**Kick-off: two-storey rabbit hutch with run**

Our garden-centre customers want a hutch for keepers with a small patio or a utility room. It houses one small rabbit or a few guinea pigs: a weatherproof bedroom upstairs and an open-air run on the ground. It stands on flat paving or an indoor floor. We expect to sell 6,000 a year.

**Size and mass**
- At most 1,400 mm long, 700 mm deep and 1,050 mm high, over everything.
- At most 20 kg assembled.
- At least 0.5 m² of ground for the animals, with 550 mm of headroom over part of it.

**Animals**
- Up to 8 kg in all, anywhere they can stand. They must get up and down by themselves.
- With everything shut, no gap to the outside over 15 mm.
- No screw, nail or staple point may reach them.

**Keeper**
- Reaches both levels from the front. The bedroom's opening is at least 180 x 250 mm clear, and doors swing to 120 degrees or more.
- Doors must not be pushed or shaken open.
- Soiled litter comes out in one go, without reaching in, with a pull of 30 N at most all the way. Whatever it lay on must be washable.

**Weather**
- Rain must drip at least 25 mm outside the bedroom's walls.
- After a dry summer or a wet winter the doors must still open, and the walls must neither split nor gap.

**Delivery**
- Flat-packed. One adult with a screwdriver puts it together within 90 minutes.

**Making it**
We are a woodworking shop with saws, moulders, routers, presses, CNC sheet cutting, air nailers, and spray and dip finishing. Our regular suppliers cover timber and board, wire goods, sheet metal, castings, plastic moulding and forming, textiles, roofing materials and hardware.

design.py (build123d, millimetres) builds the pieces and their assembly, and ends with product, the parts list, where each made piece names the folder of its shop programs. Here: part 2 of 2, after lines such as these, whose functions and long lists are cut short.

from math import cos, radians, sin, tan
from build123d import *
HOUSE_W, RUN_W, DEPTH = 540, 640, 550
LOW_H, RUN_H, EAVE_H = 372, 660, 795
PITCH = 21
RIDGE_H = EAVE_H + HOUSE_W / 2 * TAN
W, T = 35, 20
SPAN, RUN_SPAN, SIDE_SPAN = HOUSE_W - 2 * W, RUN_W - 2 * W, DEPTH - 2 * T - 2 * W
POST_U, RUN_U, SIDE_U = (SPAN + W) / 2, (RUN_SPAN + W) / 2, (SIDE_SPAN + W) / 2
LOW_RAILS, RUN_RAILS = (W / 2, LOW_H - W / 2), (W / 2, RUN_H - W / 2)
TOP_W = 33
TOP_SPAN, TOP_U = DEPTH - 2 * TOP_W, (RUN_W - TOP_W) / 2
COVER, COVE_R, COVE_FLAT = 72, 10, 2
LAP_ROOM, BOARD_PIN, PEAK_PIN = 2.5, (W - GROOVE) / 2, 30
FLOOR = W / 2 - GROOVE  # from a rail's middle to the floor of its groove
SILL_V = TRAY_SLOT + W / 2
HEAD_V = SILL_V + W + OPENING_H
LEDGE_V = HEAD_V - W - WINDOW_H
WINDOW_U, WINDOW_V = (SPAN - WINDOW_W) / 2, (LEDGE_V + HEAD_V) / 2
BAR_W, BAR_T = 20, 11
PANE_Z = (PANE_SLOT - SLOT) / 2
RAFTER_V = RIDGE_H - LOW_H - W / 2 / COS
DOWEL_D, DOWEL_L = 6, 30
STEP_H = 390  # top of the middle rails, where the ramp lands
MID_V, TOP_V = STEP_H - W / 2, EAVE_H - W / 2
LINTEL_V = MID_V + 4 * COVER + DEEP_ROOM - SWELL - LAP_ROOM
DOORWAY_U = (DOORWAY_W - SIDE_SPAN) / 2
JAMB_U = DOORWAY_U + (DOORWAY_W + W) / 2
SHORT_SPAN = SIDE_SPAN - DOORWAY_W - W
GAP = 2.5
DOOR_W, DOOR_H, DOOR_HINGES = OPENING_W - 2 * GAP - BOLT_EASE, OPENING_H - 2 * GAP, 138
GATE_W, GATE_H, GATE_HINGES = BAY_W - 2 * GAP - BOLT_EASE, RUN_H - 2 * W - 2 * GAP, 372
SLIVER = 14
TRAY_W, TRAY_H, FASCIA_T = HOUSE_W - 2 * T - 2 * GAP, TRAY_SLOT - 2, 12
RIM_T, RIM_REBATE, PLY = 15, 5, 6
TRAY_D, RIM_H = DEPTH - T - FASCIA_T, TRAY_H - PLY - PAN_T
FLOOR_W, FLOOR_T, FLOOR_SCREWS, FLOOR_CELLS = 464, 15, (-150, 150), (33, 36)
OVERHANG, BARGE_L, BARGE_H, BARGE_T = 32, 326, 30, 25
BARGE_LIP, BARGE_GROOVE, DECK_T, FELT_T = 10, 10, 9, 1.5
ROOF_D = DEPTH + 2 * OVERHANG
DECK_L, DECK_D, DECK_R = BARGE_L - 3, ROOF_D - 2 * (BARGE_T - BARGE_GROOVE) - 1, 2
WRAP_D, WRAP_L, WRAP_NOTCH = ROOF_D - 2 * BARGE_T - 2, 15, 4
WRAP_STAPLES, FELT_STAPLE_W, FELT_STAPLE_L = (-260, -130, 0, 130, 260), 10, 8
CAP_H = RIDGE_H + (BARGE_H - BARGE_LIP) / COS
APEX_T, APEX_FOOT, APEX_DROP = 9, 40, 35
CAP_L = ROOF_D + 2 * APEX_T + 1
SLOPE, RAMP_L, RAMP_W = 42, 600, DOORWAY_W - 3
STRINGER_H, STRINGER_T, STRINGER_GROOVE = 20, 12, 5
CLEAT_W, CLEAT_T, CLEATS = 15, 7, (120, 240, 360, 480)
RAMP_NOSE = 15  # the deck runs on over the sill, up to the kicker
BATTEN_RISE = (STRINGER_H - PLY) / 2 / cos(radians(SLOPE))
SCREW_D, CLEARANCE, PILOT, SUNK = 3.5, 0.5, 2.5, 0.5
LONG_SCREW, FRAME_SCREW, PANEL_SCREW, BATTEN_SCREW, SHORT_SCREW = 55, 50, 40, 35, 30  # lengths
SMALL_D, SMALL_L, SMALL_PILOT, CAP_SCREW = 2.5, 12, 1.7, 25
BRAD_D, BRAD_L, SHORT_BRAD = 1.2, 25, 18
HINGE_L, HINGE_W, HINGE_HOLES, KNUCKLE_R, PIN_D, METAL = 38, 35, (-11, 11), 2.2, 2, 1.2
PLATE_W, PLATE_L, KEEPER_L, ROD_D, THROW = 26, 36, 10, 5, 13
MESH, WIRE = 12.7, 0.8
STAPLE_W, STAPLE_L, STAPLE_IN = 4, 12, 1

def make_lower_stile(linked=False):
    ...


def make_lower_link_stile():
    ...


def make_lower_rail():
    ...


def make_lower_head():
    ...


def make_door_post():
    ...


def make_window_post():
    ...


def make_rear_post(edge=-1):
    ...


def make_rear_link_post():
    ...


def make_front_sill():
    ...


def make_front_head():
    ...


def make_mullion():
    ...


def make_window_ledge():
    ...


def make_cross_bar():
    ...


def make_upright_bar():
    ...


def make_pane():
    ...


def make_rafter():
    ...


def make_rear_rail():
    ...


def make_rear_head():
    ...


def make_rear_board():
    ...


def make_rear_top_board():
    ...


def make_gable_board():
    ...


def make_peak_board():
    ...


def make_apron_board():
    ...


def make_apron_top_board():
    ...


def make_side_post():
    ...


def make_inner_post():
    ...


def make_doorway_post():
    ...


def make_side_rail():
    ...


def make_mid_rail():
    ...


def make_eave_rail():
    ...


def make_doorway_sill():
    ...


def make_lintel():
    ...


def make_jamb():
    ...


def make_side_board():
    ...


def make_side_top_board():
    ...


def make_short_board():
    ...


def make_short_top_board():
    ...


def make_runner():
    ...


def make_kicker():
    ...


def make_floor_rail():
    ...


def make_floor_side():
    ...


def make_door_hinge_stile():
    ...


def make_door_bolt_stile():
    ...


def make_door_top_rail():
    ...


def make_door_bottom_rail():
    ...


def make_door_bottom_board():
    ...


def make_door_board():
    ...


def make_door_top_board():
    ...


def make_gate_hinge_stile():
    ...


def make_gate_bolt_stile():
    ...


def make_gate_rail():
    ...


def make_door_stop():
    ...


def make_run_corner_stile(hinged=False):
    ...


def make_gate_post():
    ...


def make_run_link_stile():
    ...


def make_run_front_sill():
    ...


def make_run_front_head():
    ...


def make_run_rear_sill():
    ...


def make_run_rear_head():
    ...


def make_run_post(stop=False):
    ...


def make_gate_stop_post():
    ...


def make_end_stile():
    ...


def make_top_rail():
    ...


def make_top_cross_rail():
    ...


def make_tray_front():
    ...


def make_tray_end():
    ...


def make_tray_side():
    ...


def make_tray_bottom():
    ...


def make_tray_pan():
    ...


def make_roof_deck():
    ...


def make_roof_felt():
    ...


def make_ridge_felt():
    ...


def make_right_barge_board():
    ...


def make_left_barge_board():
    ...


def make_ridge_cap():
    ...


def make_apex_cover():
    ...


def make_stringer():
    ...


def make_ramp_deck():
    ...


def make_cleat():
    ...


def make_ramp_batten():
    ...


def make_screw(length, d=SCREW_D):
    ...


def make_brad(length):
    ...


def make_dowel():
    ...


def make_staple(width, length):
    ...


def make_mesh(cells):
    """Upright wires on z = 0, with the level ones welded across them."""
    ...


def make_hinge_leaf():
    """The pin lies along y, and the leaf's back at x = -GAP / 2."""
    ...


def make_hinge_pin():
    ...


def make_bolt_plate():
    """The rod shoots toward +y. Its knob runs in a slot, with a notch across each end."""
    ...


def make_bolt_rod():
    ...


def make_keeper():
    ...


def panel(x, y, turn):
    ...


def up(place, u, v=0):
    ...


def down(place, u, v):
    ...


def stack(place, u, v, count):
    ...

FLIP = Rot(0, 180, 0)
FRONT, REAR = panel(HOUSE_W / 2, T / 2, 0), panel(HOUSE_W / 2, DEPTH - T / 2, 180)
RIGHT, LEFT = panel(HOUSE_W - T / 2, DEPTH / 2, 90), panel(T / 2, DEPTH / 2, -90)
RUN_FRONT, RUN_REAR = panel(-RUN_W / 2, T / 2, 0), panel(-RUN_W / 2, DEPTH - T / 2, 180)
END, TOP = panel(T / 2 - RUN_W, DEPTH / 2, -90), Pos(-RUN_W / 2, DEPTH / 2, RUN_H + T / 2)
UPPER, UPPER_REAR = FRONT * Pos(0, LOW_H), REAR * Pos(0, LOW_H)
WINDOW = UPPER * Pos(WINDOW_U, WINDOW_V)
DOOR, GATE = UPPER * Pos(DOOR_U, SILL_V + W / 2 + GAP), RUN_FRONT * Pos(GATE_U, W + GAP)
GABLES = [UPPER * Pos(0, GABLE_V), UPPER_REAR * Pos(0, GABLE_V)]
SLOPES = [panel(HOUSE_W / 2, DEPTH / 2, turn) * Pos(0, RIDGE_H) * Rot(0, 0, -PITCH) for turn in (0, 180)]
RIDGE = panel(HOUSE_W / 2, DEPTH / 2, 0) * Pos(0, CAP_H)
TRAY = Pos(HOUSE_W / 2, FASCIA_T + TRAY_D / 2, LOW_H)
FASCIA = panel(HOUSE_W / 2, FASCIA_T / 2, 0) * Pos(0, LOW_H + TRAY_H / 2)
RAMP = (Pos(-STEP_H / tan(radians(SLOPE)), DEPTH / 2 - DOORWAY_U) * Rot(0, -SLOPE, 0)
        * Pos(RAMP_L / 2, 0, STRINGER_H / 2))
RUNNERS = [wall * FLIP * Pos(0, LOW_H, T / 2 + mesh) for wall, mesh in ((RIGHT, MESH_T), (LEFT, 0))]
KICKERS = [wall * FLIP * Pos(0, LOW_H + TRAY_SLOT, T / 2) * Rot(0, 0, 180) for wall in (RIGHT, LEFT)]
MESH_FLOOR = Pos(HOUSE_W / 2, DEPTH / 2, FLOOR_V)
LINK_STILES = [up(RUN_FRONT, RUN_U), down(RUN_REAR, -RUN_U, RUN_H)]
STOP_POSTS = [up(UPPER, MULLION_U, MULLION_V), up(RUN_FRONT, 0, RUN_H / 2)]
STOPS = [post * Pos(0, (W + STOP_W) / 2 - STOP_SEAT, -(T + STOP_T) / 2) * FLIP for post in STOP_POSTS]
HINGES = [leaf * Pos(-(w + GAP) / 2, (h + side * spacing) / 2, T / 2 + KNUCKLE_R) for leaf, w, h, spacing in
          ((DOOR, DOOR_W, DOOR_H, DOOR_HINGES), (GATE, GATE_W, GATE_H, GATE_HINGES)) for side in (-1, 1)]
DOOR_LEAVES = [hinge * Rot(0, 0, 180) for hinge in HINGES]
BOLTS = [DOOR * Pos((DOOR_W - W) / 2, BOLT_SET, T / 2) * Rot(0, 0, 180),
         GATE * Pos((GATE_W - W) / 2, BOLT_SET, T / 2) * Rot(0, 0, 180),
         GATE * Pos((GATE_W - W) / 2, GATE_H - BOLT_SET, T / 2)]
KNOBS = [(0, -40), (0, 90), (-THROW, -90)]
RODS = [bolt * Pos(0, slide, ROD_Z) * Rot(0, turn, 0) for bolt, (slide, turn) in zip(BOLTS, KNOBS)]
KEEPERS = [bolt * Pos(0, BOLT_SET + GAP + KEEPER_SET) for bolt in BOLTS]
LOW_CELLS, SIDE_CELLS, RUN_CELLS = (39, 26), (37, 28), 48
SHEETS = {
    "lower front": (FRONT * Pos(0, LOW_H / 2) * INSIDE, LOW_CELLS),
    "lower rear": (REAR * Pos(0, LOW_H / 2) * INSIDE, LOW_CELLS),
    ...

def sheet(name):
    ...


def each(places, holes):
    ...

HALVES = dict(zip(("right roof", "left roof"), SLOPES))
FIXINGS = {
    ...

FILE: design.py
    "Felt staple": {name: [slope * Pos(DECK_L - WRAP_L / 2, -FELT_T, z) * Rot(90, 0, 90) for z in WRAP_STAPLES]
                    for name, slope in HALVES.items()},
}


def copies(piece, places):
    return [place * piece for place in places]


def fixings(piece, name):
    return [place * piece for places in FIXINGS[name].values() for place in places]


# Order of assembly
def named(piece, *numbers):
    return [f"{piece}-{n}" for n in numbers]


def way(place, x, y, z):
    return [round(v, 5) for v in (place * Pos(x, y, z)).position - place.position]


def put(place, side, *names, travel=60):
    """One step for each name, or list of names, coming from that side of a panel."""
    local = {"left": (-1, 0, 0), "right": (1, 0, 0), "above": (0, 1, 0), "below": (0, -1, 0), "outside": (0, 0, 1), "inside": (0, 0, -1)}
    return [{"put": [name] if isinstance(name, str) else name, "from": way(place, *local[side]), "travel": travel} for name in names]


def drive(stage):
    """The fasteners of a stage, one step for each direction."""
    steps = {}
    for piece, stages in FIXINGS.items():
        listed = [(key, place) for key, places in stages.items() for place in places]
        for number, (key, place) in enumerate(listed, 1):
            if key == stage:
                steps.setdefault(tuple(way(place, 0, 0, 1)), []).append(f"{piece}-{number}")
    return [{"put": names, "from": list(direction), "travel": LONG_SCREW + 5} for direction, names in steps.items()]


def group(name, first, *stages):
    return {"group": name, "steps": [{"put": [first]}, *[step for stage in stages for step in stage]]}


def meshed(place, name, copy):
    return put(place, "inside", copy) + drive(f"{name} mesh")


def hang(leaf):
    """A door is offered up clear of the knuckles, then moved sideways into them."""
    return [{"put": [leaf], "path": [[GAP - 0.1, 0, 0], [0, -60, 0]]}]


def roof_half(name, n):
    slope = HALVES[name]
    hooked_on = [{"put": [f"Roof felt-{n}"], "path": [way(slope, WRAP_L + 1, 0, 0), way(slope, 0, 60, 0)]}]
    return group(name, f"Roof deck-{n}", hooked_on, put(slope, "outside", f"Right barge board-{n}"),
                 put(slope, "inside", f"Left barge board-{n}"), drive(name))


def members(built):
    return [name for step in built["steps"] for name in step["put"]]


def glue(these, those):
    return [[a, b, "glue"] for a in these for b in those]


def bolt_joint(name, number, on):
    """The rod slides only with its knob upright; turned down into a notch, the knob locks it at either end."""
    slide, turn = KNOBS[number]
    return {"name": name, "type": "turn-slide", "on": on, "moves": name, "at": list(RODS[number].position),
            "axis": way(BOLTS[number], 0, 1, 0), "range": {"slide": [-THROW - slide, -slide], "turn": [-90 - turn, 90 - turn]},
            "after": {f"{name}.turn": -turn}, "holds_by": [f"Bolt rod-{number + 1}", f"Bolt plate-{number + 1}"]}


if __name__ == "__main__":
    assembly = Compound(children=[
        *copies(make_lower_stile(), [up(FRONT, POST_U), down(REAR, -POST_U, LOW_H)]),  # Lower stile
        *copies(make_lower_link_stile(), [down(FRONT, -POST_U, LOW_H), up(REAR, POST_U)]),  # Lower link stile
        *copies(make_lower_rail(), each((FRONT, REAR), [Pos(0, LOW_RAILS[0])])),  # Lower rail
        *copies(make_lower_head(), each((FRONT, REAR), [Pos(0, LOW_RAILS[1])])),  # Lower head
        up(UPPER, -POST_U) * make_door_post(),  # Door post-1
        up(UPPER, POST_U) * make_window_post(),  # Window post-1
        UPPER * Pos(0, SILL_V) * make_front_sill(),  # Front sill-1
        UPPER * Pos(0, HEAD_V) * make_front_head(),  # Front head-1
        STOP_POSTS[0] * make_mullion(),  # Mullion-1
        UPPER * Pos(WINDOW_U, LEDGE_V) * make_window_ledge(),  # Window ledge-1
        WINDOW * Pos(0, 0, (T - BAR_T) / 2) * make_cross_bar(),  # Cross bar-1
        up(WINDOW * Pos(0, 0, (T - BAR_T) / 2), 0) * make_upright_bar(),  # Upright bar-1
        WINDOW * Pos(0, 0, PANE_Z) * make_pane(),  # Pane-1
        UPPER * Pos(WINDOW_U, SILL_V + FLOOR) * make_apron_board(),  # Apron board-1
        UPPER * Pos(WINDOW_U, SILL_V + FLOOR + COVER) * make_apron_top_board(),  # Apron top board-1
        *copies(make_rafter(), each((UPPER, UPPER * FLIP, UPPER_REAR, UPPER_REAR * FLIP), [Pos(0, RAFTER_V) * Rot(0, 0, -PITCH)])),  # Rafter
        *copies(make_dowel(), each((UPPER, UPPER_REAR), [Pos(0, RAFTER_V)])),  # Dowel
        *copies(make_gable_board(), GABLES),  # Gable board
        *copies(make_peak_board(), each(GABLES, [Pos(0, COVER)])),  # Peak board
        up(UPPER_REAR, -POST_U) * make_rear_post(),  # Rear post-1
        up(UPPER_REAR, POST_U) * make_rear_link_post(),  # Rear link post-1
        UPPER_REAR * Pos(0, W / 2) * make_rear_rail(),  # Rear rail-1
        UPPER_REAR * Pos(0, HEAD_V) * make_rear_head(),  # Rear head-1
        *copies(make_rear_board(), stack(UPPER_REAR, 0, W / 2 + FLOOR, 4)),  # Rear board
        UPPER_REAR * Pos(0, W / 2 + FLOOR + 4 * COVER) * make_rear_top_board(),  # Rear top board-1
        *copies(make_side_post(), [up(RIGHT * FLIP, SIDE_U), up(RIGHT, SIDE_U)]),  # Side post
        RIGHT * Pos(0, W / 2) * make_side_rail(),  # Side rail-1
        RIGHT * Pos(0, MID_V) * make_mid_rail(),  # Mid rail-1
        *copies(make_eave_rail(), each((RIGHT, LEFT), [Pos(0, TOP_V)])),  # Eave rail
        *copies(make_side_board(), stack(RIGHT, 0, MID_V + FLOOR, 5) + stack(LEFT, 0, LINTEL_V + FLOOR, 1)),  # Side board
        *copies(make_side_top_board(), [RIGHT * Pos(0, MID_V + FLOOR + 5 * COVER), LEFT * Pos(0, LINTEL_V + FLOOR + COVER + LAP_ROOM)]),  # Side top board
        up(LEFT, SIDE_U) * make_inner_post(),  # Inner post-1
        up(LEFT * FLIP, SIDE_U) * make_doorway_post(),  # Doorway post-1
        LEFT * Pos(0, MID_V) * make_doorway_sill(),  # Doorway sill-1
        LEFT * Pos(0, LINTEL_V) * make_lintel(),  # Lintel-1
        up(LEFT, JAMB_U, (MID_V + LINTEL_V) / 2) * make_jamb(),  # Jamb-1
        *copies(make_short_board(), stack(LEFT, (SIDE_SPAN - SHORT_SPAN) / 2, MID_V + FLOOR, 3)),  # Short board
        LEFT * Pos((SIDE_SPAN - SHORT_SPAN) / 2, MID_V + FLOOR + 3 * COVER) * make_short_top_board(),  # Short top board-1
        *copies(make_runner(), RUNNERS),  # Runner
        *copies(make_kicker(), KICKERS),  # Kicker
        *copies(make_floor_rail(), [MESH_FLOOR * Rot(0, 0, turn) * Pos(0, T + (W - DEPTH) / 2) for turn in (0, 180)]),  # Floor rail
        *copies(make_floor_side(), [up(MESH_FLOOR, side * (FLOOR_W - W) / 2) for side in (-1, 1)]),  # Floor side
        up(DOOR, (W - DOOR_W) / 2) * make_door_hinge_stile(),  # Door hinge stile-1
        up(DOOR, (DOOR_W - W) / 2) * make_door_bolt_stile(),  # Door bolt stile-1
        DOOR * Pos(0, W / 2) * make_door_bottom_rail(),  # Door bottom rail-1

        DOOR * Pos(0, DOOR_H - W / 2) * make_door_top_rail(),  # Door top rail-1
        DOOR * Pos(0, W / 2 + FLOOR) * make_door_bottom_board(),  # Door bottom board-1
        *copies(make_door_board(), stack(DOOR, 0, W / 2 + FLOOR + SLIVER, 2)),  # Door board
        DOOR * Pos(0, W / 2 + FLOOR + SLIVER + 2 * COVER) * make_door_top_board(),  # Door top board-1
        up(GATE, (W - GATE_W) / 2) * make_gate_hinge_stile(),  # Gate hinge stile-1
        up(GATE, (GATE_W - W) / 2) * make_gate_bolt_stile(),  # Gate bolt stile-1
        *copies(make_gate_rail(), [GATE * Pos(0, W / 2), GATE * Pos(0, GATE_H - W / 2) * Rot(180, 0, 0)]),  # Gate rail
        down(RUN_FRONT, -RUN_U, RUN_H) * make_gate_post(),  # Gate post-1
        up(RUN_REAR, RUN_U) * make_run_corner_stile(),  # Run corner stile-1
        *copies(make_run_link_stile(), LINK_STILES),  # Run link stile
        RUN_FRONT * Pos(0, RUN_RAILS[0]) * make_run_front_sill(),  # Run front sill-1
        RUN_FRONT * Pos(0, RUN_RAILS[1]) * make_run_front_head(),  # Run front head-1
        RUN_REAR * Pos(0, RUN_RAILS[0]) * make_run_rear_sill(),  # Run rear sill-1

        RUN_REAR * Pos(0, RUN_RAILS[1]) * make_run_rear_head(),  # Run rear head-1
        STOP_POSTS[1] * make_gate_stop_post(),  # Gate stop post-1
        up(RUN_REAR, 0, RUN_H / 2) * make_run_post(),  # Run post-1
        *copies(make_door_stop(), STOPS),  # Door stop
        *copies(make_end_stile(), [up(END * FLIP, SIDE_U), up(END, SIDE_U)]),  # End stile
        *copies(make_side_rail(), [END * Pos(0, v) for v in RUN_RAILS]),  # End rail
        *copies(make_top_rail(), [TOP * Rot(0, 0, turn) * Pos(0, (TOP_W - DEPTH) / 2) for turn in (0, 180)]),  # Top rail
        *copies(make_top_cross_rail(), [down(TOP, -TOP_U, 0), up(TOP, TOP_U)]),  # Top cross rail
        FASCIA * make_tray_front(),  # Tray front-1
        *copies(make_tray_end(), [TRAY * panel(0, 0, turn) * Pos(0, PLY + RIM_H / 2, (RIM_T - TRAY_D) / 2) for turn in (180, 0)]),  # Tray end
        *copies(make_tray_side(), [TRAY * panel(0, 0, turn) * Pos(0, PLY + RIM_H / 2, (RIM_T - TRAY_W) / 2) for turn in (90, -90)]),  # Tray side
        up(TRAY * Pos(0, 0, PLY / 2), 0) * make_tray_bottom(),  # Tray bottom-1
        TRAY * Pos(0, 0, PLY) * make_tray_pan(),  # Tray pan-1
        *copies(make_roof_deck(), SLOPES),  # Roof deck
        *copies(make_roof_felt(), SLOPES),  # Roof felt
        *copies(make_right_barge_board(), each(SLOPES, [Pos(0, BARGE_H / 2 - BARGE_LIP, (ROOF_D - BARGE_T) / 2)])),  # Right barge board
        *copies(make_left_barge_board(), each(SLOPES, [Pos(0, BARGE_H / 2 - BARGE_LIP, (BARGE_T - ROOF_D) / 2)])),  # Left barge board
        RIDGE * Pos(0, RIDGE_H - CAP_H) * make_ridge_felt(),  # Ridge felt-1
        RIDGE * make_ridge_cap(),  # Ridge cap-1
        *copies(make_apex_cover(), [RIDGE * Pos(0, 0, side * (CAP_L - APEX_T) / 2) for side in (1, -1)]),  # Apex cover
        *copies(make_stringer(), [RAMP * panel(0, 0, turn) * Pos(0, 0, (STRINGER_T - RAMP_W) / 2) for turn in (0, 180)]),  # Stringer
        RAMP * Pos(RAMP_NOSE / 2, 0) * make_ramp_deck(),  # Ramp deck-1
        *copies(make_cleat(), [up(RAMP * Pos(0, 0, (PLY + CLEAT_T) / 2), x - RAMP_L / 2) for x in CLEATS]),  # Cleat
        LEFT * Pos(DOORWAY_U, STEP_H + BATTEN_RISE, T / 2) * make_ramp_batten(),  # Ramp batten-1
        *copies(make_mesh(LOW_CELLS), [SHEETS[name][0] for name in ("lower front", "lower rear")]),  # Lower mesh
        sheet("right wall"),  # Side mesh-1
        sheet("gate"),  # Gate mesh-1
        sheet("run front"),  # Bay mesh-1
        sheet("run rear"),  # Rear mesh-1
        sheet("run end"),  # End mesh-1
        sheet("run top"),  # Top mesh-1
        sheet("floor"),  # Floor mesh-1
        *copies(make_hinge_leaf(), HINGES + DOOR_LEAVES),  # Hinge leaf
        *copies(make_hinge_pin(), HINGES),  # Hinge pin
        *copies(make_bolt_plate(), BOLTS),  # Bolt plate
        *copies(make_bolt_rod(), RODS),  # Bolt rod
        *copies(make_keeper(), KEEPERS),  # Keeper
        *fixings(make_screw(FRAME_SCREW), "Frame screw"),  # Frame screw
        *fixings(make_screw(PANEL_SCREW), "Panel screw"),  # Panel screw
        *fixings(make_screw(SHORT_SCREW), "Stop screw"),  # Stop screw
        *fixings(make_screw(LONG_SCREW), "Link screw"),  # Link screw
        *fixings(make_screw(SHORT_SCREW), "Runner screw"),  # Runner screw
        *fixings(make_screw(BATTEN_SCREW), "Batten screw"),  # Batten screw
        *fixings(make_screw(SHORT_SCREW), "Deck screw"),  # Deck screw
        *fixings(make_screw(CAP_SCREW, SMALL_D), "Cap screw"),  # Cap screw
        *fixings(make_screw(SMALL_L, SMALL_D), "Hardware screw"),  # Hardware screw
        *fixings(make_brad(BRAD_L), "Brad"),  # Brad
        *fixings(make_brad(SHORT_BRAD), "Short brad"),  # Short brad
        *fixings(make_staple(STAPLE_W, STAPLE_L), "Staple"),  # Staple
        *fixings(make_staple(FELT_STAPLE_W, FELT_STAPLE_L), "Felt staple"),  # Felt staple
    ])

    white = ["Lower stile", "Lower link stile", "Lower rail", "Door post", "Window post", "Front sill", "Front head", "Mullion",
             "Window ledge", "Cross bar", "Upright bar", "Rafter", "Rear post", "Rear link post", "Rear rail", "Side post",
             "Side rail", "Mid rail", "Eave rail", "Inner post", "Doorway post", "Doorway sill", "Lintel", "Jamb", "Runner",
             "Door hinge stile", "Door bolt stile", "Door bottom rail", "Door top rail", "Gate hinge stile", "Gate bolt stile",
             "Gate rail", "Top rail", "Top cross rail", "Right barge board", "Left barge board", "Ridge cap", "Apex cover",
             "Stringer", "Cleat", "Ramp batten", "Rear head", "Kicker", "Lower head", "Floor rail", "Floor side"]
    grey = ["Apron board", "Apron top board", "Gable board", "Peak board", "Rear board", "Side board", "Side top board",
            "Short board", "Short top board", "Door bottom board", "Door board", "Door top board", "Gate post",
            "Run corner stile", "Run link stile", "Run front sill", "Run front head", "Run rear sill", "Run rear head",
            "Run post", "Gate stop post", "Door stop", "Rear top board", "End stile", "Tray front", "Tray end", "Tray side"]
    TIMBER = "cedar"
    WHITE, GREY = "#ebe6df paint", "#a1979a paint"  # a water-based stain that soaks in and takes glue

    def made(names, material, finish):
        return {name: {"folder": name.lower().replace(" ", "_"), "material": material, "finish": finish} for name in names}

    def steel(name, finish="zinc steel"):
        return {"bought": name, "material": "steel", "finish": finish}

    hinge = steel(f"loose-pin butt hinge {HINGE_L} x {HINGE_W}", "chrome")
    bolt = steel(f"barrel bolt {PLATE_L} x {PLATE_W}, rod {ROD_D}", "chrome")
    door = group("door", "Door hinge stile-1",
                 put(DOOR, "right", "Door bottom rail-1", "Door bottom board-1", *named("Door board", 1, 2), "Door top board-1",
                     "Door top rail-1", "Door bolt stile-1", travel=DOOR_W), drive("door"),
                 put(DOOR, "left", named("Hinge leaf", 5, 6)), put(DOOR, "outside", ["Bolt plate-1", "Bolt rod-1"]), drive("door hardware"))
    gate = group("gate", "Gate hinge stile-1", put(GATE, "right", named("Gate rail", 1, 2), "Gate bolt stile-1"), drive("gate"),
                 meshed(GATE, "gate", "Gate mesh-1"), put(GATE, "left", named("Hinge leaf", 7, 8)),
                 put(GATE, "outside", ["Bolt plate-2", "Bolt rod-2"], ["Bolt plate-3", "Bolt rod-3"]),
                 [{**step, "aside": {"Bolt rod-3": [0, 0, THROW]}} for step in drive("gate hardware")])  # shot, the knob clears the screws
    tray = group("tray", "Tray end-1", put(FASCIA, "inside", named("Tray side", 1, 2), "Tray end-2"),
                 put(FASCIA, "below", "Tray bottom-1"), put(FASCIA, "outside", "Tray front-1"), drive("tray"),
                 put(FASCIA, "above", "Tray pan-1"))

    product = {
        "name": "Two-storey rabbit hutch with run",
        "yearly": 6000,
        "pieces": {
            **made(white, TIMBER, WHITE), **made(grey, TIMBER, GREY),
            "End rail": {"folder": "side_rail", "material": TIMBER, "finish": GREY},
            # The plywood is exterior grade, and the felt is mineral-faced bitumen roofing felt
            **made(["Tray bottom", "Ramp deck"], "plywood", GREY), **made(["Roof deck"], "plywood", "plywood"),
            **made(["Roof felt", "Ridge felt"], "felt", "dark green felt"),
            **made(["Pane"], "acrylic", "clear"), **made(["Tray pan"], "HDPE", "black plastic"),
            **{f"{name} mesh": steel(f"galvanised welded wire mesh {MESH} x {WIRE}")
               for name in ("Lower", "Side", "Gate", "Bay", "Rear", "End", "Top", "Floor")},
            "Hinge leaf": hinge, "Hinge pin": hinge, "Bolt plate": bolt, "Bolt rod": bolt,
            "Keeper": steel("keeper for a 5 mm barrel bolt", "chrome"),
            **{name: {"bought": f"WOOD {SCREW_D}x{length}", "finish": "brass"} for name, length in (
                ("Frame screw", FRAME_SCREW), ("Link screw", LONG_SCREW), ("Panel screw", PANEL_SCREW),
                ("Batten screw", BATTEN_SCREW), ("Deck screw", SHORT_SCREW), ("Stop screw", SHORT_SCREW), ("Runner screw", SHORT_SCREW))},
            "Hardware screw": {"bought": f"WOOD {SMALL_D}x{SMALL_L}"}, "Cap screw": {"bought": f"WOOD {SMALL_D}x{CAP_SCREW}"},
            "Brad": steel(f"galvanised brad nail {BRAD_D} x {BRAD_L}"), "Short brad": steel(f"galvanised brad nail {BRAD_D} x {SHORT_BRAD}"),
            "Staple": steel(f"galvanised staple {STAPLE_W} x {STAPLE_L}"),
            "Felt staple": steel(f"galvanised staple {FELT_STAPLE_W} x {FELT_STAPLE_L}"),
            "Dowel": {"bought": f"beech dowel {DOWEL_D} x {DOWEL_L}", "material": "beech", "finish": "beech"},
        },
        "bodies": {
            "frame": [], "tray": members(tray),
            "door": [name for name in members(door) if "rod" not in name],
            "gate": [name for name in members(gate) if "rod" not in name],
            "door bolt": ["Bolt rod-1"], "foot bolt": ["Bolt rod-2"], "top bolt": ["Bolt rod-3"],
        },
        "joins": [  # waterproof wood glue; under the felt it is bitumen adhesive
            *glue(["Lower stile-1", "Lower link stile-1"], ["Lower rail-1", "Lower head-1"]),
            *glue(["Lower stile-2", "Lower link stile-2"], ["Lower rail-2", "Lower head-2"]),
            *glue(named("Floor rail", 1, 2), named("Floor side", 1, 2)),
            *glue(["Door post-1", "Window post-1", "Mullion-1"], ["Front sill-1", "Front head-1"]),
            *glue(["Window post-1", "Mullion-1"], ["Window ledge-1", "Cross bar-1"]),
            *glue(["Upright bar-1"], ["Window ledge-1", "Front head-1", "Cross bar-1"]),
            *[[post, f"Rafter-{n}", "glue"] for n, post in enumerate(("Window post-1", "Door post-1", "Rear link post-1", "Rear post-1"), 1)],
            *glue(["Dowel-1"], named("Rafter", 1, 2)), *glue(["Dowel-2"], named("Rafter", 3, 4)),
            *glue(["Rear post-1", "Rear link post-1"], ["Rear rail-1", "Rear head-1"]),
            *glue(named("Side post", 1, 2), ["Side rail-1", "Mid rail-1", "Eave rail-1"]),
            *glue(["Inner post-1", "Doorway post-1"], ["Doorway sill-1", "Lintel-1", "Eave rail-2"]),
            *glue(["Jamb-1"], ["Doorway sill-1", "Lintel-1"]),
            *glue(["Kicker-1"], named("Side post", 1, 2)), *glue(["Kicker-2"], ["Inner post-1", "Jamb-1", "Doorway post-1"]),
            *glue(["Door hinge stile-1", "Door bolt stile-1"], ["Door bottom rail-1", "Door top rail-1"]),
            *glue(["Gate hinge stile-1", "Gate bolt stile-1"], named("Gate rail", 1, 2)),
            *glue(["Gate post-1", "Gate stop post-1", "Run link stile-1"], ["Run front sill-1", "Run front head-1"]),
            *glue(["Run corner stile-1", "Run post-1", "Run link stile-2"], ["Run rear sill-1", "Run rear head-1"]),
            *glue(named("End stile", 1, 2), named("End rail", 1, 2)),
            *glue(named("Top rail", 1, 2), named("Top cross rail", 1, 2)),
            *glue(named("Tray end", 1, 2), [*named("Tray side", 1, 2), "Tray bottom-1"]),
            *glue(named("Tray side", 1, 2), ["Tray bottom-1"]), *glue(["Tray front-1"], ["Tray end-1"]),
            ["Tray pan-1", "Tray bottom-1", "rests"],
            *[[f"Roof deck-{n}", f"{piece}-{n}", "glue"] for n in (1, 2) for piece in ("Roof felt", "Right barge board", "Left barge board")],
            *glue(["Ridge felt-1"], named("Roof felt", 1, 2)), *glue(["Ridge cap-1"], named("Apex cover", 1, 2)),
            *glue(["Ramp deck-1"], [*named("Stringer", 1, 2), *named("Cleat", 1, 2, 3, 4), "Ramp batten-1"]),
        ],
        "joints": [
            # A bolt holds its door only when shut; an open door swings freely until it folds back on the run
            {"name": "door", "type": "hinge", "on": "frame", "moves": "door", "at": list(HINGES[0].position), "axis": [0, 0, -1],
             "range": [0, 180], "after": {"door bolt.slide": -THROW}, "holds_by": ["Bolt rod-1", "Keeper-1"]},
            {"name": "gate", "type": "hinge", "on": "frame", "moves": "gate", "at": list(HINGES[2].position), "axis": [0, 0, -1],
             "range": [0, 186], "after": {"foot bolt.slide": -THROW}, "holds_by": ["Bolt rod-2", "Keeper-2"]},
            bolt_joint("door bolt", 0, "door"), bolt_joint("foot bolt", 1, "gate"), bolt_joint("top bolt", 2, "gate"),
            {"name": "tray", "type": "slide", "on": "frame", "moves": "tray", "at": list(TRAY.position), "axis": [0, -1, 0],
             "range": [0, DEPTH - T], "comes_out": True},
        ],
        "stops": [{"joint": "door", "at": 0, "between": ["Door bolt stile-1", "Door stop-1"]},
                  {"joint": "gate", "at": 0, "between": ["Gate bolt stile-1", "Door stop-2"]},
                  {"joint": "tray", "at": 0, "between": ["Tray end-2", "Rear rail-1"]}],
        "order": [
            group("right wall", "Side post-1",
                  put(RIGHT, "right", ["Side rail-1", "Mid rail-1"], *named("Side board", 1, 2, 3, 4, 5), "Side top board-1",
                      "Eave rail-1", "Side post-2", travel=DEPTH), drive("right wall"),
                  meshed(RIGHT, "right wall", "Side mesh-1"), put(RIGHT, "inside", ["Runner-1", "Kicker-1"]), drive("right guides")),
            group("left wall", "Doorway sill-1", put(LEFT, "above", "Jamb-1", "Lintel-1"),
                  put(LEFT, "right", *named("Short board", 1, 2, 3), "Short top board-1", travel=DEPTH),
                  put(LEFT, "above", "Side board-6", "Side top board-2", "Eave rail-2"),
                  put(LEFT, "left", "Doorway post-1"), put(LEFT, "right", "Inner post-1"), drive("left wall"),
                  put(LEFT, "inside", ["Runner-2", "Kicker-2"]), drive("left guides")),
            group("lower front", "Lower link stile-1", put(FRONT, "right", ["Lower rail-1", "Lower head-1"], "Lower stile-1"),
                  drive("lower front"), meshed(FRONT, "lower front", "Lower mesh-1")),
            group("lower rear", "Lower stile-2", put(REAR, "right", ["Lower rail-2", "Lower head-2"], "Lower link stile-2"),
                  drive("lower rear"), meshed(REAR, "lower rear", "Lower mesh-2")),
            group("front rafters", "Rafter-2", put(FRONT, "right", "Dowel-1", "Rafter-1")),
            group("rear rafters", "Rafter-4", put(REAR, "right", "Dowel-2", "Rafter-3")),
            group("upper rear", "Rear rail-1",
                  put(REAR, "above", *named("Rear board", 1, 2, 3, 4), "Rear top board-1", "Rear head-1", "Gable board-2",
                      "Peak board-2", "@rear rafters", travel=150),
                  put(REAR, "left", "Rear post-1"), put(REAR, "right", "Rear link post-1"), drive("upper rear")),
            group("window", "Window ledge-1", put(FRONT, "above", "Upright bar-1"), put(FRONT, "outside", "Cross bar-1"),
                  put(FRONT, "above", "Pane-1", travel=200)),
            door,
            group("upper front", "Front sill-1", put(FRONT, "above", "Mullion-1"),
                  put(FRONT, "right", "Apron board-1", "Apron top board-1", "@window", travel=300),
                  put(FRONT, "above", "Front head-1", "Gable board-1", "Peak board-1", "@front rafters", travel=150),
                  put(FRONT, "left", "Door post-1"), put(FRONT, "right", "Window post-1"), drive("upper front"),
                  put(FRONT, "inside", "Door stop-1"), drive("door stop"),
                  put(FRONT, "outside", named("Hinge leaf", 1, 2)), drive("door leaves"), hang("@door"),
                  put(FRONT, "above", named("Hinge pin", 1, 2)), put(FRONT, "below", "Keeper-1"), drive("door keeper")),
            gate,
            group("run front", "Run front sill-1", put(FRONT, "above", "Gate stop post-1", "Run front head-1"),
                  put(FRONT, "left", "Gate post-1"), put(FRONT, "right", "Run link stile-1"), drive("run front"),
                  meshed(FRONT, "run front", "Bay mesh-1"), put(FRONT, "inside", "Door stop-2"), drive("gate stop"),
                  put(FRONT, "outside", named("Hinge leaf", 3, 4)), drive("gate leaves"), hang("@gate"),
                  put(FRONT, "above", named("Hinge pin", 3, 4), "Keeper-3"), put(FRONT, "below", "Keeper-2"), drive("gate keepers")),
            group("run rear", "Run rear sill-1", put(REAR, "above", "Run post-1", "Run rear head-1"),
                  put(REAR, "right", "Run corner stile-1"), put(REAR, "left", "Run link stile-2"), drive("run rear"),
                  meshed(REAR, "run rear", "Rear mesh-1")),
            group("run end", "End stile-1", put(END, "right", named("End rail", 1, 2), "End stile-2"), drive("run end"),
                  meshed(END, "run end", "End mesh-1")),
            group("run top", "Top rail-1", put(TOP, "above", named("Top cross rail", 1, 2), "Top rail-2"), drive("run top"),
                  meshed(TOP, "run top", "Top mesh-1")),
            group("ramp", "Ramp deck-1", put(RAMP, "above", "Stringer-1"), put(RAMP, "below", "Stringer-2"),
                  put(RAMP, "outside", named("Cleat", 1, 2, 3, 4)), put(RAMP, "inside", "Ramp batten-1"), drive("ramp")),
            roof_half("right roof", 1), roof_half("left roof", 2),
            group("ridge", "Ridge cap-1", put(RIDGE, "below", named("Apex cover", 1, 2)), drive("ridge")),
            tray,
            group("mesh floor", "Floor rail-1", put(MESH_FLOOR, "outside", named("Floor side", 1, 2)),
                  put(MESH_FLOOR, "inside", "Floor rail-2"), put(MESH_FLOOR, "outside", "Floor mesh-1"), drive("floor mesh")),
            # So far the factory; the buyer screws these finished panels together
            {"put": ["@right wall"]},
            *put(REAR, "outside", "@lower rear", "@upper rear"), *put(LEFT, "outside", "@left wall"),
            *put(FRONT, "outside", "@mesh floor", travel=DEPTH), *drive("house rear"),
            *put(FRONT, "outside", "@lower front", "@upper front"), *drive("house front"),
            *put(LEFT, "outside", "@ramp"), *drive("ramp head"),
            *put(FRONT, "outside", "@run front"), *put(REAR, "outside", "@run rear"), *drive("run link"),
            *put(END, "outside", "@run end"), *drive("run corners"), *put(TOP, "outside", "@run top", travel=300), *drive("run cover"),
            *put(SLOPES[0], "above", "@right roof"), *put(SLOPES[1], "above", "@left roof"), *drive("roof"),
            *put(RIDGE, "above", "Ridge felt-1", "@ridge"), *drive("cap"),
            *put(FRONT, "outside", "@tray", travel=DEPTH),
        ],

        "show": [
            {"move": {"door bolt.turn": -KNOBS[0][1], "foot bolt.turn": -KNOBS[1][1]}, "seconds": 0.4},
            {"move": {"door bolt.slide": -THROW, "foot bolt.slide": -THROW}, "seconds": 0.4},
            {"move": {"door": 105, "gate": 105}, "seconds": 1.3},
            {"move": {"tray": 360}, "seconds": 1},
            {"move": {"tray": 0}, "seconds": 1},
            {"move": {"door": 0, "gate": 0, "top bolt.turn": -KNOBS[2][1]}, "seconds": 1.3},
            {"move": {"door bolt.slide": 0, "foot bolt.slide": 0, "top bolt.slide": THROW}, "seconds": 0.4},
            {"move": {"door bolt.turn": 0, "foot bolt.turn": 0, "top bolt.turn": 0}, "seconds": 0.4},
        ],
        "carries": [{"on": ["Tray bottom-1"], "newtons": 100}, {"on": ["Ramp deck-1"], "newtons": 100}],
        "spec": {"size": [1219, 625, 920]},
    }
